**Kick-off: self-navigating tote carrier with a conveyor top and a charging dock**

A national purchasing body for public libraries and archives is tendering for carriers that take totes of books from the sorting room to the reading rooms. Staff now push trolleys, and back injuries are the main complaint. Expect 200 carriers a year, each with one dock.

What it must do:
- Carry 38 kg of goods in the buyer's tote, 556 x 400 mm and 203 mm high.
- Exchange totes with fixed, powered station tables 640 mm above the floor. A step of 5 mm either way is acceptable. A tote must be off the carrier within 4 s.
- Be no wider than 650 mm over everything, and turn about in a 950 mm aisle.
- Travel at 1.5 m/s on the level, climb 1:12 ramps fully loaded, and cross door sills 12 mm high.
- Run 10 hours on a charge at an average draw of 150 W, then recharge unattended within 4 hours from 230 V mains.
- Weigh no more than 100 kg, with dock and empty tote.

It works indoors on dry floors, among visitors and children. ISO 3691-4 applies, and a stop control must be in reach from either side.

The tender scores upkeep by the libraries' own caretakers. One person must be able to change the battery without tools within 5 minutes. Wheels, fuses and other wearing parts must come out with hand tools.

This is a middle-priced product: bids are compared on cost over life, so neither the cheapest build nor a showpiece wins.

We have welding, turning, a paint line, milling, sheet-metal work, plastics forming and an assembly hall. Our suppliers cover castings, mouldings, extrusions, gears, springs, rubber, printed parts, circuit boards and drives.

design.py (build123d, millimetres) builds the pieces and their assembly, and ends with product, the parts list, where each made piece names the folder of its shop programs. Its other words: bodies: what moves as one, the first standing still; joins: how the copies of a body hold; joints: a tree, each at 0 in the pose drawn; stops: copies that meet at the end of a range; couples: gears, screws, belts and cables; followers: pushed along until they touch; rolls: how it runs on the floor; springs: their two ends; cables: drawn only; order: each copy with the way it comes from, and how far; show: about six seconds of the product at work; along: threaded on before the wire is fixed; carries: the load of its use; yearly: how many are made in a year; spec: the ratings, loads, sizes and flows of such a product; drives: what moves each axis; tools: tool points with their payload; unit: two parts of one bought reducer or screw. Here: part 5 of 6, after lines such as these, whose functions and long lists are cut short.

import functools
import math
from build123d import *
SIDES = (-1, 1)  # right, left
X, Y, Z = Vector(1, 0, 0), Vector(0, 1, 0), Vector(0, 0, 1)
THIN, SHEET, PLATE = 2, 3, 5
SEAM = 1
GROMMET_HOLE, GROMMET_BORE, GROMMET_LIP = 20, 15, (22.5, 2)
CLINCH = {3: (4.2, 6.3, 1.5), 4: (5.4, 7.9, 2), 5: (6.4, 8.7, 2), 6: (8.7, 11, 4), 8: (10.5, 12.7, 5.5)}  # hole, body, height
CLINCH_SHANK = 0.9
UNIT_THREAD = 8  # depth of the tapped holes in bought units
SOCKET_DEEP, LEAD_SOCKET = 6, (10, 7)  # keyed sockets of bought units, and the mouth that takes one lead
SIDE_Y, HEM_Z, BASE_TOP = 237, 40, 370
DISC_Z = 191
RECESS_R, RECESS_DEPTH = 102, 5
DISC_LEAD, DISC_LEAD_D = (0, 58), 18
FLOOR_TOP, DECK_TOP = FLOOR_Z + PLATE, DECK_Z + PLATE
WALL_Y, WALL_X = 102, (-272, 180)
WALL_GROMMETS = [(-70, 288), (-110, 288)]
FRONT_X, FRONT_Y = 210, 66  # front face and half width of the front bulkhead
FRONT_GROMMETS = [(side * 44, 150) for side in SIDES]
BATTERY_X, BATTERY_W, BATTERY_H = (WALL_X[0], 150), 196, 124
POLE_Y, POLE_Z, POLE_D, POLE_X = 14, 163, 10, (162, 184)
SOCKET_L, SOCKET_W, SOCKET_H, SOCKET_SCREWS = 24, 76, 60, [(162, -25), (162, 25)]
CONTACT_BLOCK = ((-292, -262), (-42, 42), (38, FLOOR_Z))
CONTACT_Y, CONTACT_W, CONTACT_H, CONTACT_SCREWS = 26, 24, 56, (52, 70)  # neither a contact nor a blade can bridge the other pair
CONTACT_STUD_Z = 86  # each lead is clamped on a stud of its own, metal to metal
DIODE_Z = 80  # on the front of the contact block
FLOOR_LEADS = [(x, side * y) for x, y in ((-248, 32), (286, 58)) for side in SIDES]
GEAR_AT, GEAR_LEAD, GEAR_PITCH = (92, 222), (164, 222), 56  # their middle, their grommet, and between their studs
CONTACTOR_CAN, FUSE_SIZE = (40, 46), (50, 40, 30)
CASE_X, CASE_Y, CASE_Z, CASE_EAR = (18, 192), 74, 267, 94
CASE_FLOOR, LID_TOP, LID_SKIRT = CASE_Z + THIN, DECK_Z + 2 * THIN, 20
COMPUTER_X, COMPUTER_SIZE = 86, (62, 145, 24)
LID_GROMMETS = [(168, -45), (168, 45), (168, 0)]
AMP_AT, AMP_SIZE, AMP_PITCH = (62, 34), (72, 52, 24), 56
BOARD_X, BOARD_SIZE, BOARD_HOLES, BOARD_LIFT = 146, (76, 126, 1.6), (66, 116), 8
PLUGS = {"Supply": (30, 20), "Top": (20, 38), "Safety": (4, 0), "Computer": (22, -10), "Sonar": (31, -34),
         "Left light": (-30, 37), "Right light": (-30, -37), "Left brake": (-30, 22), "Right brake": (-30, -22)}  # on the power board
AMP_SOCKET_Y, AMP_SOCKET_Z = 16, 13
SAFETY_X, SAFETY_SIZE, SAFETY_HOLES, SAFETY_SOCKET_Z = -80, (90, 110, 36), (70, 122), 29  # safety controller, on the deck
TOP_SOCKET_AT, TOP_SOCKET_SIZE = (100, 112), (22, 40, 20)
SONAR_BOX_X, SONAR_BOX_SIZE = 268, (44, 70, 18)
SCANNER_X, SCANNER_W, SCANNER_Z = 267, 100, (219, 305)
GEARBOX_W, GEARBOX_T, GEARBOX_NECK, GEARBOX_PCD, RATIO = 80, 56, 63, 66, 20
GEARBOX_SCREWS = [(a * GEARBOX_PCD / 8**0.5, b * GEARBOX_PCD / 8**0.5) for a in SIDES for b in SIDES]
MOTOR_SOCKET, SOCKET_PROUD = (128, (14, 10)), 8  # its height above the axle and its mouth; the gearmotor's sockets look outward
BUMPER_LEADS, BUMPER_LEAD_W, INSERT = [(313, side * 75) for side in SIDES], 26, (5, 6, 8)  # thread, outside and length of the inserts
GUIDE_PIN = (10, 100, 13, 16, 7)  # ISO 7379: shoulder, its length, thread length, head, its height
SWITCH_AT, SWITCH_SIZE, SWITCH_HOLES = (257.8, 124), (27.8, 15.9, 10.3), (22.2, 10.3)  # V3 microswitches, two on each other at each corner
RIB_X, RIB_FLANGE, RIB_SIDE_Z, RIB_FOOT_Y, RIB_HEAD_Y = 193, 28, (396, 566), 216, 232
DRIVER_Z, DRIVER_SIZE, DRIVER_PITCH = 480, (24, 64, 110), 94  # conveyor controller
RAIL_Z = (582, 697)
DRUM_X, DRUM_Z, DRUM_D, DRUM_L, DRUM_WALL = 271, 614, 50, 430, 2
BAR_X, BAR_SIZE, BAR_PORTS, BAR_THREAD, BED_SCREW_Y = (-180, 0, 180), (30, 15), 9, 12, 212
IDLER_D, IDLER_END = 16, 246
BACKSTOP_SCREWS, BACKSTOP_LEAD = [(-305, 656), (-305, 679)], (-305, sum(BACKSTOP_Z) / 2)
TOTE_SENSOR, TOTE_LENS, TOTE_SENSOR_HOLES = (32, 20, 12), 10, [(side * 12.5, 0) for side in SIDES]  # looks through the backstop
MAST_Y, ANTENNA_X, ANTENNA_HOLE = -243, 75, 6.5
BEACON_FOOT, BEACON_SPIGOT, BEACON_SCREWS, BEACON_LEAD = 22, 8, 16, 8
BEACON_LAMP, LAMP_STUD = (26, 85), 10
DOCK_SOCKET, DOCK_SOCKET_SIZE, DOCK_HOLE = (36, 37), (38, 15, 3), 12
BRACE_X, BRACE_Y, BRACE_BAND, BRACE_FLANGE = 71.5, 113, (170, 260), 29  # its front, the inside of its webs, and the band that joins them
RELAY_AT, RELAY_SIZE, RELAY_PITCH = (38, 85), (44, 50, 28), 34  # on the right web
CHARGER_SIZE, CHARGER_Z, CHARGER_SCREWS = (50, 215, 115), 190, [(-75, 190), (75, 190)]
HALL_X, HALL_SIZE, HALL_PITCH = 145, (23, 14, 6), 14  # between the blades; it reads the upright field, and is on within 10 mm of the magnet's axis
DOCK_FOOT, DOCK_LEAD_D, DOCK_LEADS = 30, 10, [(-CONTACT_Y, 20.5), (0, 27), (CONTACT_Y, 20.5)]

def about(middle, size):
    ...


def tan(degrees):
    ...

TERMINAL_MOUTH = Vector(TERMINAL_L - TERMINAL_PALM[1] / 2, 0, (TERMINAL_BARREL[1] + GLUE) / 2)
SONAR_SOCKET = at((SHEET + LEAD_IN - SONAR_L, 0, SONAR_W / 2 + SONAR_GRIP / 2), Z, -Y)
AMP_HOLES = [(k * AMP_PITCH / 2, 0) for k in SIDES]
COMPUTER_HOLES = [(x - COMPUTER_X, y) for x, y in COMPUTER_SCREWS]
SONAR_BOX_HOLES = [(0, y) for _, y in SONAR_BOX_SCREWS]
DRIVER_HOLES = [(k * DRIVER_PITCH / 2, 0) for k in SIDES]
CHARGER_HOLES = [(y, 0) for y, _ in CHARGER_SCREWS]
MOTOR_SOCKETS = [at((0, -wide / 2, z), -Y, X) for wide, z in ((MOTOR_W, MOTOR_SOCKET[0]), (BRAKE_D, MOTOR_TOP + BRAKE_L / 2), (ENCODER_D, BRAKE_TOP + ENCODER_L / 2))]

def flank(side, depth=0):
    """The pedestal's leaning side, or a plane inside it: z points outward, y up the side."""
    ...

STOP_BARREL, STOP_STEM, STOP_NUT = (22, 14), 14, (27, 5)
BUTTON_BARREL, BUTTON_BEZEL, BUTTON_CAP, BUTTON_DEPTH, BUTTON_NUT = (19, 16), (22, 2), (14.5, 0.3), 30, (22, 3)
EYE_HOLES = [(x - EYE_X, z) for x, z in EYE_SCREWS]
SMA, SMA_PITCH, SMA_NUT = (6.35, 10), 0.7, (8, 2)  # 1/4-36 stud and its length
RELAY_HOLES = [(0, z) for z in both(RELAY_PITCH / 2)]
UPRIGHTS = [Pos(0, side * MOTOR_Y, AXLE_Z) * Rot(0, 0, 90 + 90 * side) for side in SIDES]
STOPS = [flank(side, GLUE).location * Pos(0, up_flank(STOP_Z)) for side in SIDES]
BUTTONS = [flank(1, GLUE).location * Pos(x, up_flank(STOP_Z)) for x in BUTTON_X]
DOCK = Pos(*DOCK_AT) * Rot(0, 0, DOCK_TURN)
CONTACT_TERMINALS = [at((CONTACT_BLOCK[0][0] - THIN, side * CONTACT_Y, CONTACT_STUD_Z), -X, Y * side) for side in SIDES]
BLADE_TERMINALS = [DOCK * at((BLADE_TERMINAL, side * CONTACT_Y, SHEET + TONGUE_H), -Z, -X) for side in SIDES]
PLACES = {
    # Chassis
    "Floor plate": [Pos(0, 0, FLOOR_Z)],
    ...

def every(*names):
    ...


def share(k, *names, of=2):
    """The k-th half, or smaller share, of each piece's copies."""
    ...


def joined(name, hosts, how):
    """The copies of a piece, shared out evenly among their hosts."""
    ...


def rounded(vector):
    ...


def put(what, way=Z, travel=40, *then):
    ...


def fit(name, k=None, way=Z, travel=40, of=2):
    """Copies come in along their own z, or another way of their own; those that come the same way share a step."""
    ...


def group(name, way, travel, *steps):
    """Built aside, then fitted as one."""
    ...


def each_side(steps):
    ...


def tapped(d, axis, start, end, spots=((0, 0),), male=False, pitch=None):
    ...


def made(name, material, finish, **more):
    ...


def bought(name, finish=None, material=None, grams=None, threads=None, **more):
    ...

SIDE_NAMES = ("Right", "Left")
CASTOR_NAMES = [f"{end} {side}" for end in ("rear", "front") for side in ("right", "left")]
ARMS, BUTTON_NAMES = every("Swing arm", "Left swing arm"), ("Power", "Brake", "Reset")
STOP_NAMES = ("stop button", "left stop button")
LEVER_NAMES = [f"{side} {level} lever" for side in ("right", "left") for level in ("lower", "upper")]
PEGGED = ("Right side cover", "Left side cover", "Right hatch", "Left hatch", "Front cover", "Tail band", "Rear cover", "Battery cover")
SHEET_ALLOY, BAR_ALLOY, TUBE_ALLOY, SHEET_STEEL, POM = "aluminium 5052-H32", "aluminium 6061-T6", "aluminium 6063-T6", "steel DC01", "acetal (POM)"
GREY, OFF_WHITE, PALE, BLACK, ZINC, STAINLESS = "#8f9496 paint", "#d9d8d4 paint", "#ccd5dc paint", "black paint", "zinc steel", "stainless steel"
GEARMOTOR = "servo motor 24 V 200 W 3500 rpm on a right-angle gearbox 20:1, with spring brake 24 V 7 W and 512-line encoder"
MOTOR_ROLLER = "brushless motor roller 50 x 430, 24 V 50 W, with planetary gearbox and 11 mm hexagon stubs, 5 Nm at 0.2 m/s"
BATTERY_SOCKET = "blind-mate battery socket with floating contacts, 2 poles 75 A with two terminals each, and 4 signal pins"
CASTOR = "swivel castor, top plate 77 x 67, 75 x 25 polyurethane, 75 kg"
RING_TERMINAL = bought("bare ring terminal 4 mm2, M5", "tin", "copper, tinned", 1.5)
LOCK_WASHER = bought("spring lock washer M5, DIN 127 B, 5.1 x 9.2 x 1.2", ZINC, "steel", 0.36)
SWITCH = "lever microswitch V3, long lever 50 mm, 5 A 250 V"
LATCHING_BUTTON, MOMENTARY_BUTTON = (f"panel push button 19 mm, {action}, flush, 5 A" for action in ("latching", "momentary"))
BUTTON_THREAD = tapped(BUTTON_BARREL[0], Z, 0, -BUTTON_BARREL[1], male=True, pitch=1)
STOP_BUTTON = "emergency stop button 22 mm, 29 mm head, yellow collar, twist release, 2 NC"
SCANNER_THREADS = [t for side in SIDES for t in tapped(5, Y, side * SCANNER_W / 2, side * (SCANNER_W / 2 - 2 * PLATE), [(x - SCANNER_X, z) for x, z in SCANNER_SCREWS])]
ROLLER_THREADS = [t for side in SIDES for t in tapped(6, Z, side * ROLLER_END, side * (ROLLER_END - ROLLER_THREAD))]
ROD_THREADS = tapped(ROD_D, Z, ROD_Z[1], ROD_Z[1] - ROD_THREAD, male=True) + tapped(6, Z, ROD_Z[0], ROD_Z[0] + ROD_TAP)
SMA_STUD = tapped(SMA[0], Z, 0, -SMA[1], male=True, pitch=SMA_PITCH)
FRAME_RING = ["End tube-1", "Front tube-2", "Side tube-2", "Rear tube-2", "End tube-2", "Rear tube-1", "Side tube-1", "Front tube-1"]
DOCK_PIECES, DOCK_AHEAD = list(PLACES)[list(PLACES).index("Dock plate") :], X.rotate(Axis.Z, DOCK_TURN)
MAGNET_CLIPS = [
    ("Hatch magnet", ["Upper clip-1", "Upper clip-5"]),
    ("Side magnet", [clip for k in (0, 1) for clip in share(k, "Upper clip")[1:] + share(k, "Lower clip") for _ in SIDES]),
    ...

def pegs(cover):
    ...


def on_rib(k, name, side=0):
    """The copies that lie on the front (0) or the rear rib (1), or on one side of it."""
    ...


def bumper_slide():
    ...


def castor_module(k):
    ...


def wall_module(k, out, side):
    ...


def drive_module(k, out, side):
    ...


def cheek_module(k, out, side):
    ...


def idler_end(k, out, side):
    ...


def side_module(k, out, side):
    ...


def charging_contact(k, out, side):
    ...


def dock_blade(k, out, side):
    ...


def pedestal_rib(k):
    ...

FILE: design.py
def stop_button(k):
    return put(share(k, "Stop button body", "Stop button head"), flank(SIDES[k]).z_dir, 60) + fit("Stop button nut", k, travel=60)


def pedestal_shell(k):
    laps = [put(share(2 * k + n, "Lap plate", of=4), -flank(side * (1 - 2 * k)).z_dir) for n, side in enumerate(SIDES)]
    return group(f"shell {k + 1}", X * (1 - 2 * k), 170, put(share(k, "Pedestal shell")), *laps)


ORDER = sum([
    put("Floor plate"), fit("Leaf nut"), fit("Floor grommet"), put("Pivot fork", -Z), fit("Fork screw"),
    put("Runner"), fit("Runner screw"), put(every("Battery socket", "Socket pole")), fit("Socket screw"), put("Sonar module"), fit("Module screw"),
    put("Lower clip"), fit("Clip screw"), fit("Clip nut"), put("Foot clip"), fit("Foot rivet"), fit("Transit pin"),
    group("contacts", -Z, 40, put("Contact block"), put("Docking magnet", -Z), each_side(charging_contact), fit("Contact screw"), fit("Charging diode"), fit("Diode screw")),
    fit("Block screw"),
    each_side(wall_module),
    group("front bulkhead", Z, 200, put("Front bulkhead"), fit("Front bulkhead nut", travel=20), fit("Bulkhead grommet"), put("Scanner cradle", X), fit("Cradle rivet")),
    fit("Floor rivet"), put("Leaf buffer", -Z), castor_module(0), castor_module(1), fit("Leaf bolt"), bumper_slide(), fit("Guide screw"),
    *[put(share(k, "Bumper switch", "Switch lever", of=4)) for k in range(4)], fit("Switch screw"), fit("Striker"), fit("Striker nut"),
    put("Slot floor", Z, 12, X * 220), put("Laser scanner", X, 120), fit("Scanner screw"), put("Slot roof", X, 220), fit("Slot screw"),
    each_side(drive_module),
    group("controller", Z, 60, put("Controller case"), fit("Board standoff", way=-Z), put("Amplifier"), fit("Amplifier screw"), put("Power board"), fit("Board screw")),
    group("lid", Z, 40, put("Controller lid"), fit("Lid grommet"), put("Computer"), fit("Computer screw")), fit("Case screw"),
    group("deck", Z, 40, put("Deck"), fit("Frame nut")), fit("Deck screw"), put(["Rod nut-1", "Rod nut-3"]), put("Safety controller"), put("Top socket"), fit("Unit screw"),
    group("frame", Z, 40, *[put([tube], Z, 50) for tube in FRAME_RING], put("End clip", Z, 80), fit("Frame rivet")),
    put("Frame sleeve", Z, 50), put("Upper clip"), put("Frame washer"), pedestal_rib(0), pedestal_rib(1), fit("Frame bolt", travel=250),
    put("Battery", -X, 480), group("door", -X, 40, put("Battery door"), fit("Battery pad")), fit("Door screw"),
    group("conveyor", Z, 40, cheek_module(0, -Y, "Right"), put("Cross bar", Y), fit("Bar screw", 0), put("Bed", Y), put(every("Roller stator", "Roller tube"), Y),
          fit("Roller washer", 0), fit("Roller screw", 0),
          group("idler", Y, 40, put("Idler shaft"), put("Idler tube", Y, 480), each_side(idler_end)), put("Belt", Y, 460), fit("Bed screw"),
          cheek_module(1, Y, "Left"), fit("Bar screw", 1), fit("Roller washer", 1), fit("Roller screw", 1), fit("Jack nut"), fit("Jack screw", travel=50),
          group("nose", X, 40, put("Nose plate"), fit("Nose nut", travel=20)), group("tail", -X, 40, put("Tail plate"), fit("Tail nut", travel=20)), fit("Guard screw"), fit("Nose screw"),
          group("backstop", Z, 60, put("Backstop"), fit("Backstop pad"), fit("Tote sensor"), fit("Tote sensor screw")), fit("Backstop screw"), fit("Backstop grommet")),
    fit("Cheek screw", travel=130), put("Guide strip", Z, 60), fit("Strip screw"),
    group("masts", -Y, 40, put("Right rail cover"), put(every("Thin antenna", "Thick antenna")), fit("Antenna nut"),
          group("beacon", Z, 40, put("Beacon foot"), put("Beacon lamp"), put("Beacon tube", Z, 130), put("Beacon cap")), fit("Beacon screw")),
    put("Left rail cover", Y), fit("Rail screw"), fit("End screw"),
    pedestal_shell(0), pedestal_shell(1),
    group("stop panel", flank(-1).z_dir, 60, put("Right panel"), stop_button(0)),
    group("power panel", flank(1).z_dir, 60, put("Left panel"), stop_button(1),
          *[put(every(f"{name} button body", f"{name} button cap"), flank(1).z_dir, 60) for name in BUTTON_NAMES], fit("Button nut", travel=60)),
    fit("Panel screw"),
    group("bumper", X, 160, put("Bumper"), group("bumper rib", -X, 140, put("Bumper rib"), fit("Bumper insert")), put("Front sonar", X)), fit("Bumper screw", travel=60),
    group("front cover", X, 150, put("Front cover"), fit("Front magnet", way=-Z), pegs("Front cover")),
    group("tail band", -X, 150, put("Tail band"), fit("Band magnet", way=-Z), pegs("Tail band")),
    group("rear cover", -X, 150, put("Rear cover"), fit("Rear magnet", way=-Z), pegs("Rear cover"), put("Rear sonar", -X)),
    group("battery cover", -X, 40, put("Battery cover"), fit("Door magnet", way=-Z), pegs("Battery cover")),
    each_side(side_module), put("Tote", Z, 80),
    group("dock", -X, 40, put("Dock plate"),
          group("dock frame", Z, 40, put("Dock frame"), fit("Dock foot nut"), fit("Hood nut", travel=20), fit("Charger"), fit("Charger screw"),
                group("dock brace", DOCK_AHEAD, 80, put("Dock brace"), fit("Brace nut"), fit("Brace grommet"), fit("Dock relay"), fit("Relay screw")), fit("Brace rivet")),
          fit("Dock foot screw"), group("dock hood", Z, 320, put("Dock hood"), fit("Dock pad"), fit("Dock socket"), fit("Socket nut")), fit("Hood screw"),
          put("Dock tongue"), fit("Tongue screw"), each_side(dock_blade), fit("Blade screw"), put("Dock sensor"), fit("Dock sensor screw")),
], [])


def cable(d, *corners, to=None, on_end=2, base="frame", finish="black rubber"):
    """A cable laid along straight runs with rounded corners; its last points move with the body that it goes to."""
    corners = [Vector(corner) for corner in corners]
    runs = [b - a for a, b in zip(corners, corners[1:])]
    rooms = [run.length / (1 if k in (0, len(runs) - 1) else 2) for k, run in enumerate(runs)]
    points = [(corners[0], runs[0])]
    for k, (before, after) in enumerate(zip(runs, runs[1:])):
        reach = min(5 * d * tan(before.get_angle(after) / 2) + d, rooms[k] - SEAM, rooms[k + 1] - SEAM)
        points += [(corners[k + 1] - before.normalized() * reach, before), (corners[k + 1] + after.normalized() * reach, after)]
    points.append((corners[-1], runs[-1]))
    bodies = [base] * (len(points) - on_end) + [to or base] * on_end
    return {"d": d, "finish": finish, "through": [[body, rounded(point), rounded(way.normalized())] for body, (point, way) in zip(bodies, points)]}


RED, SIGNAL = "#b02020 rubber", "grey rubber"
RUN_Z, RISER_X = 296, 199  # cable runs in the controller, and between it and the front bulkhead
OVER_Z, COMPUTER_Z, AMP_Z = DECK_TOP + SAFETY_SOCKET_Z, LID_TOP + 2 * COMPUTER_SIZE[2] / 3, CASE_FLOOR + AMP_SOCKET_Z  # heights of their sockets
AMP_X, COMPUTER_FACES = about(AMP_AT[0], AMP_SIZE[0] - 2 * SOCKET_DEEP), about(COMPUTER_X, COMPUTER_SIZE[0] - 2 * SOCKET_DEEP)
AMP_TOP, SAFETY_FACE = CASE_FLOOR + AMP_SIZE[2] + PLATE - SOCKET_DEEP, SAFETY_X + SAFETY_SIZE[0] / 2 - SOCKET_DEEP
RELAY_Y, RELAY_Z, CHARGER_FOOT = RELAY_SIZE[2] - BRACE_Y, about(RELAY_AT[1], RELAY_SIZE[1]), CHARGER_Z - CHARGER_SIZE[2] / 2
DRIVER_X, DIODE_X = RIB_X - SHEET - DRIVER_SIZE[0] / 2, CONTACT_BLOCK[0][1] + 12
MIDDLE = 2  # the lid's third grommet


def plug(name, z=CASE_Z + BOARD_LIFT + BOARD_SIZE[2]):
    x, y = PLUGS[name]
    return BOARD_X + x, y, z


def from_plug(name):
    return plug(name), plug(name, RUN_Z)


def in_grommet(n):
    """A grommet takes five cables."""
    return Vector(0.3 * GROMMET_BORE, 0).rotate(Axis.Z, 72 * n)


def through_lid(k, n, top, low):
    spot = Vector(LID_GROMMETS[k]) + in_grommet(n)
    return spot + Z * top, spot + Z * low


def through_bulkhead(k, n):
    y, z, _ = Vector(FRONT_GROMMETS[k]) + in_grommet(n if k else 2.5 - n)
    return (RISER_X - 7, y, z), (FRONT_X + 18, y, z)


def from_safety(y, k, n, low=RUN_Z):
    return (SAFETY_FACE, y, OVER_Z), (COMPUTER_FACES[1], y, OVER_Z), *through_lid(k, n, OVER_Z, low)


def from_computer(y, n, low=RUN_Z):
    return (COMPUTER_FACES[1], y, COMPUTER_Z), (135, y, COMPUTER_Z), *through_lid(MIDDLE, n, COMPUTER_Z, low)


def from_top_socket(n):
    x, y = TOP_SOCKET_AT
    return (x + 7 * (n - 2), y, DECK_TOP + TOP_SOCKET_SIZE[2] - SOCKET_DEEP), (x + 7 * (n - 2), y, 390)


def into_gearmotor(k, n, room):
    """The last run to the motor's, the brake's or the encoder's socket."""
    mouth = UPRIGHTS[k] * MOTOR_SOCKETS[n] * Pos(0, 0, SOCKET_PROUD - SOCKET_DEEP)
    return (mouth * Pos(0, 0, room)).position, mouth.position


def into_module(x, y):
    top = FLOOR_TOP + SONAR_BOX_SIZE[2]
    return (SONAR_BOX_X + x * SONAR_BOX_SIZE[0] / 4, y, top + 12), (SONAR_BOX_X + x * SONAR_BOX_SIZE[0] / 4, y, top - SOCKET_DEEP)


def from_terminal(place, room):
    return [(place * Pos(TERMINAL_MOUTH + X * way)).position for way in (0, room)]


def to_gear(side, n, start):
    """From that far off the middle, through the wall's grommet, to the contactor on the right or the fuse block on the left."""
    x, z, _ = Vector(GEAR_LEAD) + in_grommet(n)
    y, wide = side * (WALL_Y + 21 + in_grommet(n).X), FUSE_SIZE[0] if side > 0 else CONTACTOR_CAN[0]
    return [(x, side * start, z), (x, y, z), (GEAR_AT[0] + wide / 2, y, z)]


def to_amplifier(side):
    return (RISER_X - 1, side * 66, AMP_Z + 5), (170, side * 48, AMP_Z + 5), (AMP_X[1] + 20, side * 48, AMP_Z), (AMP_X[1], side * 48, AMP_Z)


def in_dock(*points):
    return [(DOCK * Pos(*point)).position for point in points]


def from_charger(x):
    return [(x, RELAY_Y - 14, z) for z in (CHARGER_FOOT, RELAY_Z[1])]


def to_dock_socket(ahead, up):
    """From the relay module through the brace's grommet to a pin beside the socket's middle."""
    x, y, z = DOCK_SOCKET[0] + ahead, RELAY_Y - 5 - up, DOCK_SOCKET[1] + up
    return (x, y, RELAY_Z[0]), (x, y, z), (x, -159, z)

def side_cables(k, s, name):
    arm, (tail, nose), (power_hole, signal_hole) = f"{name.lower()} arm", (FLOOR_LEADS[k], FLOOR_LEADS[2 + k]), (x for x, _ in WALL_GROMMETS)
    front, rear = (sorted(((place * SONAR_SOCKET).position for place in PLACES[row] if place.position.Y * s > 0), key=lambda p: abs(p.Y)) for row in ("Front sonar", "Rear sonar"))
    outer, inner = s * (AMP_AT[1] + AMP_SOCKET_Y), s * (AMP_AT[1] - AMP_SOCKET_Y)
    return [
        # Battery minus to the amplifier; its logic supply, safe torque off and encoder output to the safety controller
        cable(4, (180, s * 5 - POLE_Y, POLE_Z), (180, s * 18 - POLE_Y, 143), (180, s * 62, 143), (RISER_X + 3, s * 62, 176), (RISER_X + 3, s * 62, AMP_Z), (170, outer + s * 3, AMP_Z),
              (AMP_X[1], outer + s * 3, AMP_Z)),
        cable(4, *from_safety(s * 39, k, 2 * s, 298), (120, s * 40, 298), (82, s * AMP_AT[1], 312), (82, s * AMP_AT[1], AMP_TOP), finish=SIGNAL),
        # Motor, brake and encoder, with slack loops for the suspension
        cable(6, (AMP_X[0], outer, AMP_Z), (power_hole, outer, AMP_Z + 3), (power_hole, s * 140, AMP_Z + 3), (-90, s * 160, 235), (-60, s * 200, 228), *into_gearmotor(k, 0, 34), to=arm, on_end=3),
        cable(4, *from_plug(f"{name} brake"), (0, plug(f"{name} brake")[1], RUN_Z), (power_hole - 2, s * 30, 292), (power_hole - 2, s * 150, 292), (-85, s * 190, 265), *into_gearmotor(k, 1, 26),
              to=arm, on_end=3),
        cable(4, (AMP_X[0], inner, AMP_Z), (signal_hole, inner, AMP_Z + 3), (signal_hole, s * 135, AMP_Z + 3), (-90, s * 175, 304), (-50, s * 182, 300), *into_gearmotor(k, 2, 26),
              to=arm, on_end=3, finish=SIGNAL),
        # Light disc and speaker
        cable(4, *from_plug(f"{name} light"), (90, s * 44, RUN_Z), (0, s * 44, RUN_Z), (signal_hole, s * 44, 292), (signal_hole, s * 150, 292), (-90, s * 212, 280),
              (0, s * 212, DISC_Z + DISC_LEAD[1]), (0, s * (SIDE_Y - RECESS_DEPTH), DISC_Z + DISC_LEAD[1])),
        cable(3, (COMPUTER_FACES[0], s * 62, COMPUTER_Z), (-152, s * 62, COMPUTER_Z), (-152, s * 140, COMPUTER_Z), (-152, s * 140, 247)),
        # The two bumper switches of this corner, one for each channel
        *[cable(3, *from_safety(s * (44 + 4 * n), k, n * s), (RISER_X - 3, s * (53 + 4 * n), RUN_Z), (RISER_X - 3, s * (53 + 4 * n), 185), *through_bulkhead(k, n),
                (236, s * 100, z), (236, s * 143, z), (SWITCH_AT[0] - 1.5, s * 143, z)) for n, z in enumerate(FLOOR_TOP + SWITCH_SIZE[2] * level for level in (0.5, 1.5))],
        # Sonars to their interface; the rear leads have a loop, so that the cover can be drawn off and unplugged
        *[cable(2.5, sonar - Z * SOCKET_DEEP, sonar + Z * 4, (BUMPER_LEADS[k][0], BUMPER_LEADS[k][1] + s * (8 * n - 4), 82), (BUMPER_LEADS[k][0], BUMPER_LEADS[k][1] + s * (8 * n - 4), 106),
                (nose[0] + 3, nose[1] + s * (6 * n - 3), 108), (nose[0] + 3, nose[1] + s * (6 * n - 3), 157), *into_module(1, s * (26 - 6 * n)), base="bumper", to="frame", on_end=8)
          for n, sonar in enumerate(front)],
        *[cable(2.5, sonar - Z * SOCKET_DEEP, (sonar.X, sonar.Y, 116), (-292, sonar.Y, 116), (-292, sonar.Y, 52), (-274, s * (62 + 4 * n), 52), (-274, s * (62 + 4 * n), 110),
                (tail[0] + 6 * n - 3, s * 35, 110), (tail[0] + 6 * n - 3, s * 35, 136), (-215, s * (41 + 3 * n), 136), (176, s * (41 + 3 * n), 136), *through_bulkhead(k, 3 + n),
                *into_module(-1, s * (26 - 6 * n)))
          for n, sonar in enumerate(rear)],
        # Light barrier, down the hollow rail; antenna lead
        cable(4, (288, s * 240, 664), (288, s * 240, 575), (250, s * 150, 515), (DRIVER_X, s * 100, 515), (DRIVER_X, s * DRIVER_SIZE[1] / 2, 515)),
        cable(3, (s * (ANTENNA_X - 3), MAST_Y, 689), (s * 52, MAST_Y, 689), (s * 52, MAST_Y, 570), (s * 52, -195, 440), (COMPUTER_X + s * 12, -160, 385), (COMPUTER_X + s * 12, -110, 335),
              (COMPUTER_X + s * 12, -COMPUTER_SIZE[1] / 2, 335)),
        # Minus and plus in the dock, 4 mm2 each: from the charger to the relay module, and from that to the blade and to the socket
        cable(4, *in_dock(*from_charger(40 + 4 * s)), base="dock", finish=RED if k else "black rubber"),
        cable(4, *in_dock((30, RELAY_Y, 73 + 5 * s), (30, s * CONTACT_Y, 73 + 5 * s)), *from_terminal(BLADE_TERMINALS[k], 47)[::-1], base="dock", finish=RED if k else "black rubber"),
        cable(4, *in_dock(*to_dock_socket(3 * s, 0)), base="dock", finish=RED if k else "black rubber"),
    ]


# Rails
#   Battery, 25.6 V: all that leaves its plus goes through the fuse block behind the left side cover, which holds every fuse of the vehicle.
#   Its fuel gauge and thermistor report to the computer by CAN.
#   Charging, 29 V 18 A, 25 A fuse: from the dock through the two contacts. A diode keeps them dead away from the dock.
#   Drive rail, 25.6 V, 2 x 15 A, 40 A fuse: through the contactor to the two amplifiers. Each drives its motor (6 mm cable) and reads its encoder (grey cable).
#   Logic rail, 25.6 V, 3.5 A, 5 A fuse, through the power board and the power button: computer, safety controller, and the logic of the conveyor driver with its sensors and the beacon.
#     The safety controller hands it on to the scanner and to the amplifiers' logic. No stop cuts it, so encoders, sensors and lights stay alive.
#     12 V 0.1 A for the sonar interface, and 5 V 2 A for each light disc, whose LEDs the computer sets one by one.
#     Brakes, 2 x 0.3 A: from an output of the safety controller or, through a diode of its own, from the brake button, which needs neither computer nor power button.
#   Belt rail, 25.6 V, 4 A, 5 A fuse: through the power board's force-guided relay, which the safety controller closes and reads back, to the conveyor driver.
#   Dock: the charger's 12 V standby output feeds the relay module and the Hall sensor. With the vehicle's magnet over the sensor, the module puts the charger on the blades;
#   otherwise, with the pilot pins bridged by the plug of the charging lead, on the socket, for a spare or a flat pack. It switches with the charger off, and what is not chosen is dead.
# The safety controller reads two channels each of the stop buttons (in series), the bumper and the scanner, and both encoders, by whose speed it picks the scanner's field.
#   Stop button: safe torque off on both amplifiers, contactor (read back by its mirror contact), belt relay and brakes, all at once, until the reset button is pressed.
#   Bumper: the same; after a reset the vehicle may only creep backward until the bumper is free.
#   Scanner: the belt relay opens and the amplifiers brake, then torque goes off and the brakes close; vehicle and belt start again when the field is clear.
# The conveyor driver runs the motor roller and the beacon; a tote is aboard when the tote sensor sees it and the light barrier is clear.
# The computer drives the speakers, reads scanner and sonar interface, and reaches amplifiers, conveyor driver and safety controller by CAN.
CABLES = [
    # Battery plus to the fuse block, on to the contactor and the amplifiers; logic and belt feed of the power board, and its minus
    cable(5, (POLE_X[1], POLE_Y, POLE_Z), (RISER_X + 1, POLE_Y, POLE_Z), (RISER_X + 1, POLE_Y, 217), *to_gear(1, 4, 50), finish=RED),
    cable(5, *to_gear(1, 1, 0)[:0:-1], *to_gear(-1, 1, 0)[1:], finish=RED),
    cable(4, *to_gear(-1, 4, 72)[::-1], (RISER_X - 1, -68, 218), *to_amplifier(-1), finish=RED),
    cable(4, *to_gear(-1, 0, 60)[::-1], (180, -30, 238), (180, 45, 238), (RISER_X - 1, 68, 250), *to_amplifier(1), finish=RED),
    cable(4, *from_plug("Supply"), (RISER_X, 40, RUN_Z), (RISER_X, 40, 247), (162, 40, 247), *to_gear(1, 2, 70), finish=RED),
    cable(3, Vector(plug("Supply")) - Y * 4, Vector(plug("Supply", RUN_Z)) - Y * 4, (RISER_X + 3, 3, RUN_Z), (RISER_X + 3, 3, 185), (RISER_X, -POLE_Y, POLE_Z), (POLE_X[1], -POLE_Y, POLE_Z)),
    # Charging contacts: plus to the diode, and under the battery to the fuse block; minus to the socket's second terminal
    cable(4, *from_terminal(CONTACT_TERMINALS[1], 14), (DIODE_X, 52, CONTACT_STUD_Z), (DIODE_X, 50, 50), (DIODE_X, 0, 50), (DIODE_X, 0, DIODE_Z - 15), finish=RED),
    cable(4, (DIODE_X, 0, DIODE_Z + 15), (DIODE_X, 0, 109), (DIODE_X, 28, 109), (DIODE_X, 28, 134), (-200, 43, 130), (165, 43, 130), (165, 71, 131), *to_gear(1, 3, 71), finish=RED),
    cable(4, *from_terminal(CONTACT_TERMINALS[0], 14), (-260, -52, CONTACT_STUD_Z), (DIODE_X, -28, 102), (DIODE_X, -28, 134), (BATTERY_X[1], -30, 134)),
    # Safety controller: power board, contactor, scanner, computer and the top's socket
    cable(4, *from_safety(0, MIDDLE, 2, 305), plug("Safety", RUN_Z), plug("Safety")),
    cable(3, *from_safety(-34, 0, 1), (RISER_X - 1, -34, RUN_Z), (RISER_X - 1, -34, 250), (162, -34, 250), *to_gear(-1, 2, 70)),
    cable(5, (SAFETY_FACE, -15, OVER_Z), (SCANNER_X - 10.5, -15, OVER_Z), (SCANNER_X - 10.5, -15, SCANNER_Z[1] + SHEET)),
    cable(4, (SAFETY_FACE, 20, OVER_Z), (0, 20, OVER_Z), (25, 20, COMPUTER_Z), (COMPUTER_FACES[0], 20, COMPUTER_Z), finish=SIGNAL),
    cable(5, (SAFETY_X, SAFETY_SIZE[1] / 2 - SOCKET_DEEP, OVER_Z), (SAFETY_X, TOP_SOCKET_AT[1], OVER_Z), (40, TOP_SOCKET_AT[1], 335), (TOP_SOCKET_AT[0] - TOP_SOCKET_SIZE[1] / 2, TOP_SOCKET_AT[1], 335)),
    # Computer: power board, amplifiers, scanner, battery, sonar interface and the top's socket
    cable(4, *from_computer(-8, 4, 305), plug("Computer", 292), plug("Computer")),
    cable(4, *from_computer(-3, 3, 304), (130, 10, 310), (*AMP_AT, 312), (*AMP_AT, AMP_TOP), finish=SIGNAL),
    cable(4, (42, AMP_AT[1], AMP_TOP), (42, AMP_AT[1], 310), (42, -AMP_AT[1], 310), (42, -AMP_AT[1], AMP_TOP), finish=SIGNAL),
    cable(5, (COMPUTER_FACES[1], 20, COMPUTER_Z), (SCANNER_X - 10.5, 15, COMPUTER_Z), (SCANNER_X - 10.5, 15, SCANNER_Z[1] + SHEET), finish=SIGNAL),
    cable(3, *from_computer(2, 0), (RISER_X - 3, -3, RUN_Z), (RISER_X - 3, -2, 175), (BATTERY_X[1] + SOCKET_L - SOCKET_DEEP, 0, 175), finish=SIGNAL),
    cable(3, *from_computer(7, 1), (RISER_X - 3, 3, RUN_Z), (RISER_X - 4, 3, 184), (RISER_X - 8, 30, 180), *through_bulkhead(1, 2), *into_module(-1, 8), finish=SIGNAL),
    cable(3, *from_plug("Sonar"), (RISER_X + 3, -3, RUN_Z), (RISER_X + 3, -3, 178), (RISER_X - 8, -36, 174), *through_bulkhead(0, 2), *into_module(-1, -8)),
    cable(4, (TOP_SOCKET_AT[0], COMPUTER_SIZE[1] / 2, 335), (TOP_SOCKET_AT[0], TOP_SOCKET_AT[1] - TOP_SOCKET_SIZE[0] / 2, 335), finish=SIGNAL),
    # The top: its supply, the five buttons and the conveyor driver; from that to motor roller, beacon and tote sensor
    cable(5, plug("Top"), plug("Top", 295), *through_lid(1, 3, 305, 340), (160, TOP_SOCKET_AT[1], 335), (TOP_SOCKET_AT[0] + TOP_SOCKET_SIZE[1] / 2, TOP_SOCKET_AT[1], 335)),
    cable(4, *from_top_socket(0), (40, -90, 470), *[(STOPS[0] * Pos(4, 0, z)).position for z in (-95, -44)]),
    cable(4, *[(STOPS[k] * Pos(4 * SIDES[k], 0, z)).position for k, z in ((0, -44), (0, -95), (1, -95), (1, -44))]),
    *[cable(4, *from_top_socket(3 - k), (button * Pos(0, 0, -85)).position, (button * Pos(0, 0, -37)).position) for k, button in enumerate(BUTTONS)],
    cable(6, *from_top_socket(4), (DRIVER_X, 16, 395), (DRIVER_X, 16, DRIVER_Z - DRIVER_SIZE[2] / 2)),
    cable(5, (DRUM_X, -221, DRUM_Z - IDLER_D / 2), (DRUM_X, -221, 570), (240, -150, 495), (DRIVER_X, -100, 495), (DRIVER_X, -DRIVER_SIZE[1] / 2, 495)),
    cable(4, (0, MAST_Y, RAIL_Z[1] + THIN), (0, MAST_Y, 660), (25, MAST_Y, 630), (25, MAST_Y, 570), (150, -120, 455), (DRIVER_X, -80, 455), (DRIVER_X, -DRIVER_SIZE[1] / 2, 455)),
    cable(3, *[(x, y, BACKSTOP_LEAD[1]) for x, y in ((-295, -TOTE_SENSOR[0] / 2), (-295, -170), (BACKSTOP_LEAD[0], -205), (BACKSTOP_LEAD[0], MAST_Y))], (-297, MAST_Y, 640), (-297, -240, 575),
          (-250, -150, 515), (-170, -120, 515), (140, -100, 490), (DRIVER_X, -80, 475), (DRIVER_X, -DRIVER_SIZE[1] / 2, 475)),
    # Dock: the charger's standby and enable leads to the relay module; from that to the socket's pilot pins, and to the Hall sensor
    cable(3, *in_dock(*from_charger(26)), base="dock", finish=SIGNAL),
    cable(2.5, *in_dock(*to_dock_socket(0, 4)), base="dock", finish=SIGNAL),
    cable(2.5, *in_dock((44, RELAY_Y, 90), (44, 0, 90), (44, *DOCK_LEADS[1]), (HALL_X - HALL_SIZE[0] / 2, *DOCK_LEADS[1])), base="dock", finish=SIGNAL),
    *[line for k, side in enumerate(SIDES) for line in side_cables(k, side, SIDE_NAMES[k])],
]

product = {
    "name": "Self-navigating tote carrier with belt conveyor and charging dock",
    "yearly": 200,
    "pieces": {
        "Floor plate": made("Floor plate", SHEET_ALLOY, "aluminium"),
        "Right wall": made("Right wall", SHEET_ALLOY, "aluminium"),
        "Left wall": made("Left wall", SHEET_ALLOY, "aluminium"),
        "Rear bulkhead": made("Rear bulkhead", SHEET_ALLOY, "aluminium"),
        "Front bulkhead": made("Front bulkhead", SHEET_ALLOY, BLACK),
        "Right wing": made("Right wing", SHEET_ALLOY, BLACK),
        "Left wing": made("Left wing", SHEET_ALLOY, BLACK),
        "Slot floor": made("Slot floor", SHEET_ALLOY, BLACK),
        "Slot roof": made("Slot roof", SHEET_ALLOY, BLACK),
        "Deck": made("Deck", SHEET_ALLOY, "aluminium"),
        "Floor rivet": bought("blind rivet ISO 15977 4.8 x 12", "aluminium", "aluminium", 1, set=True),
        "Slot screw": bought("ISO7380 M4x8", "blackened steel"),
        "Slot nut": bought("CLINCH M4"),
        "Deck screw": bought("ISO7380 M5x12", STAINLESS),
        "Wall nut": bought("CLINCH M5"),
        "Rear bulkhead nut": bought("CLINCH M5"),
        "Wing clinch nut": bought("CLINCH M5"),
        "Front bulkhead nut": bought("CLINCH M5"),
        "Wall grommet": bought("rubber grommet for a 20 mm hole, 20 x 15, 3 mm panel", "black rubber", "rubber", 2, flexible=True),
        "Bulkhead grommet": bought("rubber grommet for a 20 mm hole, 20 x 15, 3 mm panel", "black rubber", "rubber", 2, flexible=True),
        "Floor grommet": bought("rubber grommet for a 20 mm hole, 20 x 15, 5 mm panel", "black rubber", "rubber", 2, flexible=True),
        "End tube": made("End tube", TUBE_ALLOY, "aluminium"),
        "Front tube": made("Front tube", TUBE_ALLOY, "aluminium"),
        "Side tube": made("Side tube", TUBE_ALLOY, "aluminium"),
        "Rear tube": made("Rear tube", TUBE_ALLOY, "aluminium"),
        "Frame sleeve": made("Frame sleeve", "stainless steel 304", STAINLESS),
        "Frame washer": bought("large or penny washer ISO7093 M6, 18 x 1.6, zinc steel", ZINC, "steel", 2.8),
        "Frame bolt": bought("ISO4762 M6x55"),
        "Frame nut": bought("CLINCH M6"),
        "Upper clip": made("Side clip", SHEET_STEEL, ZINC),
        "Lower clip": made("Side clip", SHEET_STEEL, ZINC),
        "End clip": made("End clip", SHEET_STEEL, ZINC),
        "Foot clip": made("Foot clip", SHEET_STEEL, ZINC),
        "Clip screw": bought("ISO7380 M6x16", STAINLESS),
        "Clip nut": bought("ISO7040 M6"),
        "Frame rivet": bought("blind rivet ISO 15977 4.8 x 10", "aluminium", "aluminium", 1, set=True),
        "Foot rivet": bought("blind rivet ISO 15977 4.8 x 12", "aluminium", "aluminium", 1, set=True),
        "Runner": made("Runner", "HDPE", "white plastic"),
        "Runner screw": bought("TAPPING 4.2x16"),
        "Battery keeper": made("Battery keeper", "HDPE", "white plastic"),
        "Keeper screw": bought("TAPPING 4.2x16"),
        "Battery": bought("LiFePO4 battery pack 25.6 V 60 Ah with protection circuit, thermistor and fuel gauge on CAN", "black plastic", "ABS", 19000),
        "Battery socket": bought(BATTERY_SOCKET, "grey plastic", "PC", 160, tapped(5, Z, 0, 2 * PLATE, [(x - BATTERY_X[1], y) for x, y in SOCKET_SCREWS])),
        "Socket pole": bought(BATTERY_SOCKET, "copper", "copper", 15),
        "Socket screw": bought("ISO7380 M5x12", STAINLESS),
        "Battery door": made("Battery door", SHEET_STEEL, ZINC),
        "Battery pad": made("Battery pad", "foam", "black rubber"),
        "Door screw": bought("knurled thumb screw M5 x 10, with collar, head 20 x 11.5", STAINLESS, "stainless steel 303", 15, tapped(5, Z, 0, -10, male=True)),
        "Door nut": bought("CLINCH M5"),
        "Contact block": made("Contact block", "phenolic laminate", "black plastic"),
        "Block screw": bought("ISO7380 M6x20", STAINLESS),
        "Charging contact": made("Charging contact", "copper", "nickel"),
        "Contact screw": bought("ISO7380 M5x12", STAINLESS),
        "Contact stud": bought("STUD M5x12"),
        "Contact terminal": RING_TERMINAL,
        "Contact washer": LOCK_WASHER,
        "Contact nut": bought("ISO4032 M5"),
        "Docking magnet": bought("MAGNET 15x3"),
        "Charging diode": bought("ideal diode module 40 V 30 A", "black plastic", "PA6", 60),
        "Diode screw": bought("ISO7380 M4x12", STAINLESS),
        "Contactor": bought("sealed DC contactor 50 A with mirror contact, coil 24 V 3 W", "black plastic", "PA6", 150),
        "Main fuse": bought("sealed blade fuse block 58 V with a snap lid, four ways, with fuses of 40 A, 25 A, 5 A and 5 A", "black plastic", "PA6", 90),
        "Switchgear stud": bought("STUD M4x12"),
        "Switchgear nut": bought("ISO10511 M4"),
        "Controller case": made("Controller case", SHEET_ALLOY, "aluminium"),
        "Controller lid": made("Controller lid", SHEET_ALLOY, "aluminium"),
        "Case screw": bought("ISO7380 M5x12", STAINLESS),
        "Lid grommet": bought("rubber grommet for a 20 mm hole, 20 x 15, 2 mm panel", "black rubber", "rubber", 2, flexible=True),
        "Amplifier": bought("drive amplifier 12 to 50 V, 15 A, 30 A peak, with logic supply, two-channel safe torque off and encoder output", "black paint", "aluminium", 210, tapped(4, Z, 0, UNIT_THREAD, AMP_HOLES)),
        "Amplifier screw": bought("ISO7380 M4x8", STAINLESS),
        "Power board": made("Power board", "FR4", "green"),
        "Board standoff": bought("STANDOFF M3x8"),
        "Board screw": bought("ISO7380 M3x6", STAINLESS),
        "Computer": bought("embedded computer 9 to 36 V 20 W with gyro, radio, CAN and audio", "black paint", "aluminium", 450, tapped(4, Z, 0, UNIT_THREAD, COMPUTER_HOLES)),
        "Computer screw": bought("ISO7380 M4x8", STAINLESS),
        "Safety controller": bought("programmable safety controller 24 V 3 W, two channels, PL d, with encoder inputs and CAN", "#d9a514 plastic", "PC", 320),
        "Top socket": bought("keyed harness socket, 20 poles 9 A, with mounting foot", "black plastic", "PA6", 25),
        "Unit screw": bought("ISO7380 M4x8", STAINLESS),
        "Sonar module": bought("sonar interface, 8 channels, 12 V 1 W, with serial port", "black plastic", "ABS", 60, tapped(5, Z, 0, UNIT_THREAD, SONAR_BOX_HOLES)),
        "Module screw": bought("ISO7380 M5x12", STAINLESS),
        "Scanner cradle": made("Scanner cradle", SHEET_ALLOY, BLACK),
        "Cradle rivet": bought("blind rivet ISO 15977 4.8 x 12", "aluminium", "aluminium", 1, set=True),
        "Laser scanner": bought("safety laser scanner 24 V 8 W, 270 degrees, 15 m, two safety outputs, switched fields", "black plastic", "PC", 1200, SCANNER_THREADS),
        "Scanner screw": bought("ISO7380 M5x12", STAINLESS),
        "Speaker": bought("square loudspeaker 66 mm, 8 ohm, 5 W", "black paint", "steel", 130),
        "Speaker screw": bought("ISO7380 M3x6", STAINLESS),
        "Swing arm": made("Swing arm", BAR_ALLOY, "aluminium"),
        "Left swing arm": made("Left swing arm", BAR_ALLOY, "aluminium"),
        "Pivot bush": bought("flanged plain bush 16 x 18 x 12, flange 24, plastic", "dark grey plastic", "PA6", 1.2),
        "Pivot fork": made("Pivot fork", BAR_ALLOY, "aluminium"),
        "Fork screw": bought("ISO10642 M6x16"),
        "Pivot pin": made("Pivot pin", "stainless steel 303", STAINLESS),
        "Circlip": bought("circlip DIN 471 16 x 1", "blackened steel", "spring steel", 0.7),
        "Wheel shaft": made("Wheel shaft", "steel C45", "steel"),
        "Wheel bearing inner ring": bought("BEARING 6004"),
        "Wheel bearing outer ring": bought("BEARING 6004"),
        "Gear key": bought("parallel key DIN6885 A 5 x 5 x 25, steel C45", "steel", "steel C45", 4.7),
        "Hub key": bought("parallel key DIN6885 A 5 x 5 x 16, steel C45", "steel", "steel C45", 2.9),
        "Seal sleeve": made("Seal sleeve", "stainless steel 303", STAINLESS),
        "Shaft seal": bought("rotary shaft seal 25 x 40 x 7, type A, nbr", "black rubber", "rubber NBR", 7),
        "Wheel hub": made("Wheel hub", BAR_ALLOY, "aluminium"),
        "Tyre": bought("solid non-marking rubber tyre 200 x 50, bore 150", "#77787a rubber", "rubber", 720),
        "Hub washer": bought("penny washer M6, 25 x 1.5, zinc steel", ZINC, "steel", 5),
        "Hub screw": bought("ISO7380 M6x12"),
        "Gearbox case": bought(GEARMOTOR, "aluminium", "aluminium", 900, tapped(6, Y, -GEARBOX_T / 2, BAR_THREAD - GEARBOX_T / 2, GEARBOX_SCREWS)),
        "Gearbox output": bought(GEARMOTOR, "steel", "steel", 300),
        "Gearbox pinion": bought(GEARMOTOR, "steel", "steel", 110),
        "Motor stator": bought(GEARMOTOR, "black paint", "steel", 1000),
        "Motor rotor": bought(GEARMOTOR, "steel", "steel", 480),
        "Brake body": bought(GEARMOTOR, "zinc steel", "steel", 380),
        "Brake disc": bought(GEARMOTOR, "dark grey plastic", "bakelite", 20),
        "Encoder case": bought(GEARMOTOR, "black plastic", "PC", 30),
        "Encoder disc": bought(GEARMOTOR, "stainless steel", "steel", 5),
        "Gearbox screw": bought("ISO4762 M6x20"),
        "Spring rod": made("Spring rod", "stainless steel 303", STAINLESS, threads=ROD_THREADS),
        "Rod nut": bought("ISO4035 M12"),
        "Preload nut": bought("ISO4035 M12"),
        "Seat washer": bought("large or penny washer ISO7093 M12, 37 x 3, zinc steel", ZINC, "steel", 22),
        "Wheel spring": made("Wheel spring", "spring steel", "steel"),
        "Bump stop": made("Bump stop", "rubber", "black rubber"),
        "Droop stop": made("Droop stop", "rubber", "black rubber"),
        "Rod washer": bought("penny washer M6, 25 x 1.5, zinc steel", ZINC, "steel", 5),
        "Rod screw": bought("ISO4762 M6x12"),
        "Transit pin": bought("ring-pull pin 6 x 27, stainless", STAINLESS, "stainless steel 304", 9),
        "Castor leaf": made("Castor leaf", "spring steel", "black paint"),
        "Leaf block": made("Leaf block", BAR_ALLOY, "aluminium"),
        "Leaf bolt": bought("ISO7380 M8x35", STAINLESS),
        "Leaf nut": bought("self-clinching nut M8, 12.7 x 5.5, for a 10.5 mm hole", ZINC, "steel", 3.5, tapped(8, Z, CLINCH[8][2], -CLINCH_SHANK)),
        "Castor plate": bought(CASTOR, ZINC, "steel", 153),
        "Castor fork": bought(CASTOR, ZINC, "steel", 194),
        "Castor wheel": bought(CASTOR, "grey rubber", "rubber", 87),
        "Castor bolt": bought("ISO7380 M8x16", STAINLESS),
        "Castor nut": bought("ISO7040 M8"),
        "Leaf buffer": bought("FOOT 20x15"),
        "Bumper": made("Bumper", "ABS", OFF_WHITE),
        "Bumper carrier": made("Bumper carrier", SHEET_STEEL, BLACK),
        "Bumper rib": made("Bumper rib", "ABS", "white plastic"),
        "Bumper insert": bought("INSERT M5x8"),
        "Bumper screw": bought("ISO7380 M5x10", STAINLESS),
        "Carrier grommet": bought("rubber grommet for a 20 mm hole, 20 x 15, 3 mm panel", "black rubber", "rubber", 2, flexible=True),
        "Guide block": made("Guide block", POM, "black plastic"),
        "Guide screw": bought("ISO7380 M4x16", STAINLESS),
        "Guide pin": bought("shoulder screw 10 x 100, M8, ISO 7379, 12.9", "blackened steel", "steel", 76, tapped(8, Z, 0, -GUIDE_PIN[2], male=True)),
        "Guide nut": bought("ISO7040 M8"),
        "Return spring": made("Return spring", "spring steel", "steel"),
        "Bumper switch": bought(SWITCH, "black plastic", "PBT", 6),
        "Switch lever": bought(SWITCH, STAINLESS, "stainless steel 304", 1),
        "Switch screw": bought("ISO7380 M3x25", STAINLESS),
        "Striker": bought("ISO4026 M4x16"),
        "Striker nut": bought("ISO4032 M4"),
        "Front sonar": bought("ultrasonic transducer 40 kHz in a rubber sleeve", "black rubber", "rubber", 12),
        "Right side cover": made("Right side cover", "ABS", GREY),
        "Left side cover": made("Left side cover", "ABS", GREY),
        "Right hatch": made("Right hatch", "ABS", GREY),
        "Left hatch": made("Left hatch", "ABS", GREY),
        "Front cover": made("Front cover", "ABS", OFF_WHITE),
        "Tail band": made("Tail band", "ABS", OFF_WHITE),
        "Rear cover": made("Rear cover", "ABS", OFF_WHITE),
        "Battery cover": made("Battery cover", "ABS", OFF_WHITE),
        "Rear sonar": bought("ultrasonic transducer 40 kHz in a rubber sleeve", "black rubber", "rubber", 12),
        "Hatch magnet": bought("MAGNET 15x3"),
        "Side magnet": bought("MAGNET 15x3"),
        "Front magnet": bought("MAGNET 15x3"),
        "Band magnet": bought("MAGNET 15x3"),
        "Rear magnet": bought("MAGNET 15x3"),
        "Door magnet": bought("MAGNET 15x3"),
        "Cover peg": made("Cover peg", "ABS", "white plastic"),
        "Light board": made("Light board", "FR4", "white"),
        "Light ring": made("Light ring", "acrylic", "#9be8cf plastic"),
        "Light disc": made("Light disc", "ABS", "#e9ebea plastic"),
        "Disc spacer": bought("round spacer M3 x 5, bore 3.2, outside 6, nylon", "white plastic", "PA6", 0.1),
        "Disc washer": bought("large or penny washer ISO7093 M3, 9 x 0.8, zinc steel", ZINC, "steel", 0.35),
        "Disc screw": bought("ISO7380 M3x16", STAINLESS),
        "Pedestal rib": made("Pedestal rib", SHEET_ALLOY, "aluminium"),
        "Pedestal shell": made("Pedestal shell", "ABS", PALE),
        "Lap plate": made("Lap plate", "ABS", "white plastic"),
        "Right panel": made("Right panel", SHEET_ALLOY, PALE),
        "Left panel": made("Left panel", SHEET_ALLOY, PALE),
        "Panel screw": bought("ISO7380 M4x12", STAINLESS),
        "Panel nut": bought("CLINCH M4"),
        "Stop button body": bought(STOP_BUTTON, "#d9a514 plastic", "PA6", 42, tapped(STOP_BARREL[0], Z, 0, -STOP_BARREL[1], male=True, pitch=1.5)),
        "Stop button head": bought(STOP_BUTTON, "#a3202a plastic", "PA6", 9),
        "Stop button nut": bought("fixing ring M22 x 1.5", "grey plastic", "PA6", 4, tapped(STOP_BARREL[0], Z, 0, STOP_NUT[1], pitch=1.5)),
        "Power button body": bought(LATCHING_BUTTON, STAINLESS, "stainless steel 304", 22, BUTTON_THREAD),
        "Power button cap": bought(LATCHING_BUTTON, STAINLESS, "stainless steel 304", 3.6),
        "Brake button body": bought(MOMENTARY_BUTTON, STAINLESS, "stainless steel 304", 22, BUTTON_THREAD),
        "Brake button cap": bought(MOMENTARY_BUTTON, STAINLESS, "stainless steel 304", 3.6),
        "Reset button body": bought(MOMENTARY_BUTTON, STAINLESS, "stainless steel 304", 22, BUTTON_THREAD),
        "Reset button cap": bought(MOMENTARY_BUTTON, STAINLESS, "stainless steel 304", 3.6),
        "Button nut": bought("fixing nut M19 x 1", "nickel", "brass", 4, tapped(BUTTON_BARREL[0], Z, 0, BUTTON_NUT[1], pitch=1)),
        "Conveyor driver": bought("motor roller controller 24 V 4 A with logic supply, sensor inputs and CAN", "black plastic", "ABS", 150, tapped(4, Z, 0, UNIT_THREAD, DRIVER_HOLES)),
        "Driver screw": bought("ISO7380 M4x10", STAINLESS),
        "Right cheek": made("Right cheek", SHEET_ALLOY, PALE),
        "Left cheek": made("Left cheek", SHEET_ALLOY, PALE),
        "Cheek screw": bought("ISO7380 M5x12", STAINLESS),
        "Cheek nut": bought("CLINCH M5"),
        "Right rail cover": made("Right rail cover", SHEET_ALLOY, PALE),
        "Left rail cover": made("Left rail cover", SHEET_ALLOY, PALE),
        "Rail standoff": bought("STANDOFF M3x25"),
        "Rail screw": bought("ISO7380 M3x8", STAINLESS),
        "End standoff": bought("STANDOFF M6x25"),
        "End screw": bought("ISO7380 M6x12", STAINLESS),
        "Cross bar": made("Cross bar", BAR_ALLOY, "aluminium"),
        "Bar screw": bought("ISO7380 M5x12", STAINLESS),
        "Bed": made("Bed", SHEET_ALLOY, "aluminium"),
        "Bed screw": bought("ISO7380 M4x10", STAINLESS),
        "Belt": bought("endless flat conveyor belt, PVC on polyester, 400 x 2", "black rubber", "rubber", 1100),
        "Roller stator": bought(MOTOR_ROLLER, "steel", "steel", 1250, ROLLER_THREADS),
        "Roller tube": bought(MOTOR_ROLLER, ZINC, "steel", 950),
        "Roller washer": bought("penny washer M6, 25 x 1.5, zinc steel", ZINC, "steel", 5),
        "Roller screw": bought("ISO7380 M6x16", STAINLESS),
        "Idler shaft": made("Idler shaft", "stainless steel 303", STAINLESS),
        "Idler tube": made("Idler tube", BAR_ALLOY, "aluminium"),
        "Idler cap": made("Idler cap", BAR_ALLOY, "aluminium"),
        "Idler bearing inner ring": bought("BEARING 6001"),
        "Idler bearing outer ring": bought("BEARING 6001"),
        "Idler sleeve": made("Idler sleeve", BAR_ALLOY, "aluminium"),
        "Jack block": made("Jack block", BAR_ALLOY, "aluminium"),
        "Jack block screw": bought("ISO7380 M5x16", STAINLESS),
        "Jack screw": bought("ISO4017 M5x45"),
        "Jack nut": bought("ISO4032 M5"),
        "Nip guard": made("Nip guard", SHEET_ALLOY, BLACK),
        "Nip guard screw": bought("ISO7380 M3x6", STAINLESS),
        "Nose plate": made("Nose plate", SHEET_ALLOY, PALE),
        "Nose screw": bought("ISO7380 M3x6", STAINLESS),
        "Nose nut": bought("CLINCH M4"),
        "Tail plate": made("Tail plate", SHEET_ALLOY, PALE),
        "Tail nut": bought("CLINCH M4"),
        "Guard screw": bought("ISO7380 M4x8", STAINLESS),
        "Backstop": made("Backstop", SHEET_ALLOY, PALE),
        "Backstop pad": made("Backstop pad", "rubber", "black rubber"),
        "Tote sensor": bought("diffuse light sensor 24 V with background suppression, set to 30 mm", "black plastic", "PC", 15, tapped(3, Z, 0, UNIT_THREAD, TOTE_SENSOR_HOLES)),
        "Tote sensor screw": bought("ISO7380 M3x8", STAINLESS),
        "Backstop grommet": bought("rubber grommet for an 8 mm hole, 8 x 5, 6 mm panel", "black rubber", "rubber", 1, flexible=True),
        "Backstop screw": bought("ISO7380 M5x12", STAINLESS),
        "Backstop nut": bought("CLINCH M5"),
        "Guide strip": made("Guide strip", "HDPE", "white plastic"),
        "Strip screw": bought("ISO7380 M3x16", STAINLESS),
        "Light barrier": bought("through-beam light barrier 24 V, sender or receiver", "#2a1416 plastic", "PC", 25, tapped(3, Y, 0, -2 * PLATE, EYE_HOLES)),
        "Sensor cover": made("Sensor cover", POM, "#8d9296 plastic"),
        "Barrier screw": bought("ISO7380 M3x16", STAINLESS),
        "Sensor cover screw": bought("ISO7380 M3x10", STAINLESS),
        "Thin antenna": bought("rod antenna 2.4 GHz 2 dBi, SMA bulkhead", "black plastic", "TPE", 12, SMA_STUD),
        "Thick antenna": bought("rod antenna 2.4 and 5 GHz 5 dBi, SMA bulkhead", "black plastic", "TPE", 45, SMA_STUD),
        "Antenna nut": bought("SMA nut 1/4-36", "brass", "brass", 0.5, tapped(SMA[0], Z, 0, SMA_NUT[1], pitch=SMA_PITCH)),
        "Beacon foot": made("Beacon foot", "ABS", "white plastic"),
        "Beacon tube": made("Beacon tube", "acrylic", "#d5dbe3 plastic"),
        "Beacon lamp": bought("LED column lamp 24 V 3 W", "white plastic", "PC", 30, tapped(LAMP_STUD, Z, 0, THIN - BEACON_FOOT, male=True)),
        "Beacon cap": made("Beacon cap", "ABS", "black plastic"),
        "Beacon screw": bought("ISO7380 M4x10", STAINLESS),
        "Tote": bought("stacking tote with hand holes", "#d9820f plastic", "PP", 1900, prop=True),
        "Dock plate": made("Dock plate", SHEET_STEEL, BLACK),
        "Dock frame": made("Dock frame", SHEET_STEEL, ZINC),
        "Dock brace": made("Dock brace", SHEET_STEEL, ZINC),
        "Brace nut": bought("CLINCH M4"),
        "Brace rivet": bought("blind rivet ISO 15977 4.8 x 10", "aluminium", "aluminium", 1, set=True),
        "Brace grommet": bought("rubber grommet for a 20 mm hole, 20 x 15, 3 mm panel", "black rubber", "rubber", 2, flexible=True),
        "Dock relay": bought("changeover relay module 12 V, 2 poles 25 A, with two control inputs and an enable output", "black plastic", "PA6", 90, tapped(4, Z, 0, UNIT_THREAD, RELAY_HOLES)),
        "Relay screw": bought("ISO7380 M4x8", STAINLESS),
        "Dock foot screw": bought("ISO10642 M4x8"),
        "Dock foot nut": bought("CLINCH M4"),
        "Dock hood": made("Dock hood", "ABS", "#e9ebea plastic"),
        "Dock pad": made("Backstop pad", "rubber", "black rubber"),
        "Hood screw": bought("ISO7380 M4x8", STAINLESS),
        "Hood nut": bought("CLINCH M4"),
        "Dock socket": bought("panel socket for the charging lead, 2 poles 25 A and 2 pilot pins", "black plastic", "PA6", 12, tapped(DOCK_HOLE, Z, 0, -DOCK_SOCKET_SIZE[1], male=True)),
        "Socket nut": bought("ISO4035 M12"),
        "Charger": bought("battery charger 100 to 240 V, 29 V 18 A, with 12 V standby output, enable input and fused IEC C14 inlet", "aluminium", "aluminium", 1500, tapped(4, Z, 0, UNIT_THREAD, CHARGER_HOLES)),
        "Charger screw": bought("ISO7380 M4x8", STAINLESS),
        "Dock tongue": made("Dock tongue", "phenolic laminate", "black plastic"),
        "Tongue screw": bought("ISO10642 M4x12"),
        "Dock blade": made("Dock blade", "phosphor bronze", "nickel", flexible=True),
        "Blade screw": bought("ISO7380 M3x8", STAINLESS),
        "Terminal screw": bought("ISO7380 M5x12", STAINLESS),
        "Blade terminal": RING_TERMINAL,
        "Blade washer": LOCK_WASHER,
        "Blade nut": bought("ISO4032 M5"),
        "Dock sensor": bought("unipolar Hall sensor 12 V in a flat housing, on at 10 mT", "black plastic", "PA6", 4),
        "Dock sensor screw": bought("ISO7380 M3x12", STAINLESS),
    },
    "bodies": {
        "frame": ["Floor plate-1"],
        **{f"{side} arm": [ARMS[k]] + share(k, "Pivot bush", "Wheel bearing outer ring", "Shaft seal", "Gearbox case", "Motor stator", "Brake body", "Encoder case", "Gearbox screw")
           for k, side in enumerate(("right", "left"))},
        **{f"{side} wheel": share(k, "Wheel shaft", "Wheel bearing inner ring", "Gear key", "Hub key", "Seal sleeve", "Wheel hub", "Tyre", "Hub washer", "Hub screw", "Gearbox output")
           for k, side in enumerate(("right", "left"))},
        **{f"{side} rotor": share(k, "Motor rotor", "Gearbox pinion", "Brake disc", "Encoder disc") for k, side in enumerate(("right", "left"))},
        **{name: share(k, "Switch lever", of=4) for k, name in enumerate(LEVER_NAMES)},
        **{f"{name} swivel": share(k, "Castor fork", of=4) for k, name in enumerate(CASTOR_NAMES)},
        **{f"{name} castor": share(k, "Castor wheel", of=4) for k, name in enumerate(CASTOR_NAMES)},
        "bumper": every("Bumper", "Bumper rib", "Bumper insert", "Bumper screw", "Bumper carrier", "Carrier grommet", "Guide pin", "Guide nut", "Striker", "Striker nut", "Front sonar"),
        **{name: share(k, "Stop button head") for k, name in enumerate(STOP_NAMES)},
        **{f"{name.lower()} button": every(f"{name} button cap") for name in BUTTON_NAMES},
        "roller": every("Roller tube"),
        "idler": every("Idler tube", "Idler cap", "Idler bearing outer ring"),
        "tote": every("Tote"),
        "dock": every(*DOCK_PIECES),
    },
    "joins": [
        *[[a, b, "weld"] for a, b in zip(FRAME_RING, FRAME_RING[1:] + FRAME_RING[:1])],
        *joined("Wall nut", ("Right wall", "Left wall"), "press"),

        *joined("Door nut", ("Right wall", "Left wall"), "press"),
        *joined("Rear bulkhead nut", "Rear bulkhead", "press"),
        *joined("Wing clinch nut", ("Right wing", "Left wing"), "press"),
        *joined("Slot nut", ("Right wing", "Left wing"), "press"),
        *joined("Leaf nut", "Floor plate", "press"),
        *joined("Front bulkhead nut", "Front bulkhead", "press"),
        *joined("Switchgear stud", ("Right wall", "Left wall"), "press"),
        *joined("Contact stud", "Charging contact", "press"),
        *joined("Frame nut", "Deck", "press"),
        *joined("Board standoff", "Controller case", "press"),
        *[join for name in ("Backstop nut", "Rail standoff", "End standoff") for join in joined(name, ("Right cheek", "Left cheek"), "press")],
        *[[copy, rib, "press"] for k, rib in enumerate(every("Pedestal rib")) for name in ("Panel nut", "Cheek nut") for copy in on_rib(k, name)],
        *joined("Nose nut", "Nose plate", "press"),
        *joined("Tail nut", "Tail plate", "press"),
        *joined("Dock foot nut", "Dock frame", "press"),
        *joined("Brace nut", "Dock brace", "press"),
        *joined("Dock pad", "Dock hood", "glue"),
        *joined("Hood nut", "Dock frame", "press"),
        *joined("Battery pad", "Battery door", "glue"),
        *joined("Docking magnet", "Contact block", "glue"),
        *[join for name in ("Pivot bush", "Shaft seal", "Wheel bearing outer ring") for join in joined(name, ("Swing arm", "Left swing arm"), "press")],
        *joined("Wheel bearing inner ring", "Wheel shaft", "press"),
        *joined("Circlip", "Pivot pin", "snap"),
        *joined("Tyre", "Wheel hub", "glue"),
        *joined("Bump stop", "Spring rod", "glue"),
        *joined("Droop stop", "Spring rod", "glue"),
        *joined("Transit pin", "Floor plate", "rests"),
        *joined("Leaf buffer", "Floor plate", "glue"),
        *joined("Bumper rib", "Bumper", "glue"),
        *joined("Bumper insert", "Bumper rib", "press"),
        *joined("Front sonar", "Bumper", "press"),
        *joined("Rear sonar", "Rear cover", "press"),
        *joined("Hatch magnet", ("Right hatch", "Left hatch"), "glue"),
        *joined("Side magnet", ("Right side cover", "Left side cover"), "glue"),
        *joined("Front magnet", "Front cover", "glue"),
        *joined("Band magnet", "Tail band", "glue"),
        *joined("Rear magnet", "Rear cover", "glue"),
        *joined("Door magnet", "Battery cover", "glue"),
        *joined("Cover peg", PEGGED, "glue"),
        *[[magnet, clip, "magnet"] for magnets, clips in MAGNET_CLIPS for magnet, clip in zip(every(magnets), clips)],
        *joined("Lap plate", "Pedestal shell", "glue"),
        *joined("Idler cap", "Idler tube", "press"),
        *joined("Idler bearing outer ring", "Idler cap", "press"),
        *joined("Idler bearing inner ring", "Idler shaft", "press"),
        *joined("Backstop pad", "Backstop", "glue"),
        *joined("Beacon tube", "Beacon foot", "glue"),
        *joined("Beacon cap", "Beacon tube", "glue"),
    ],
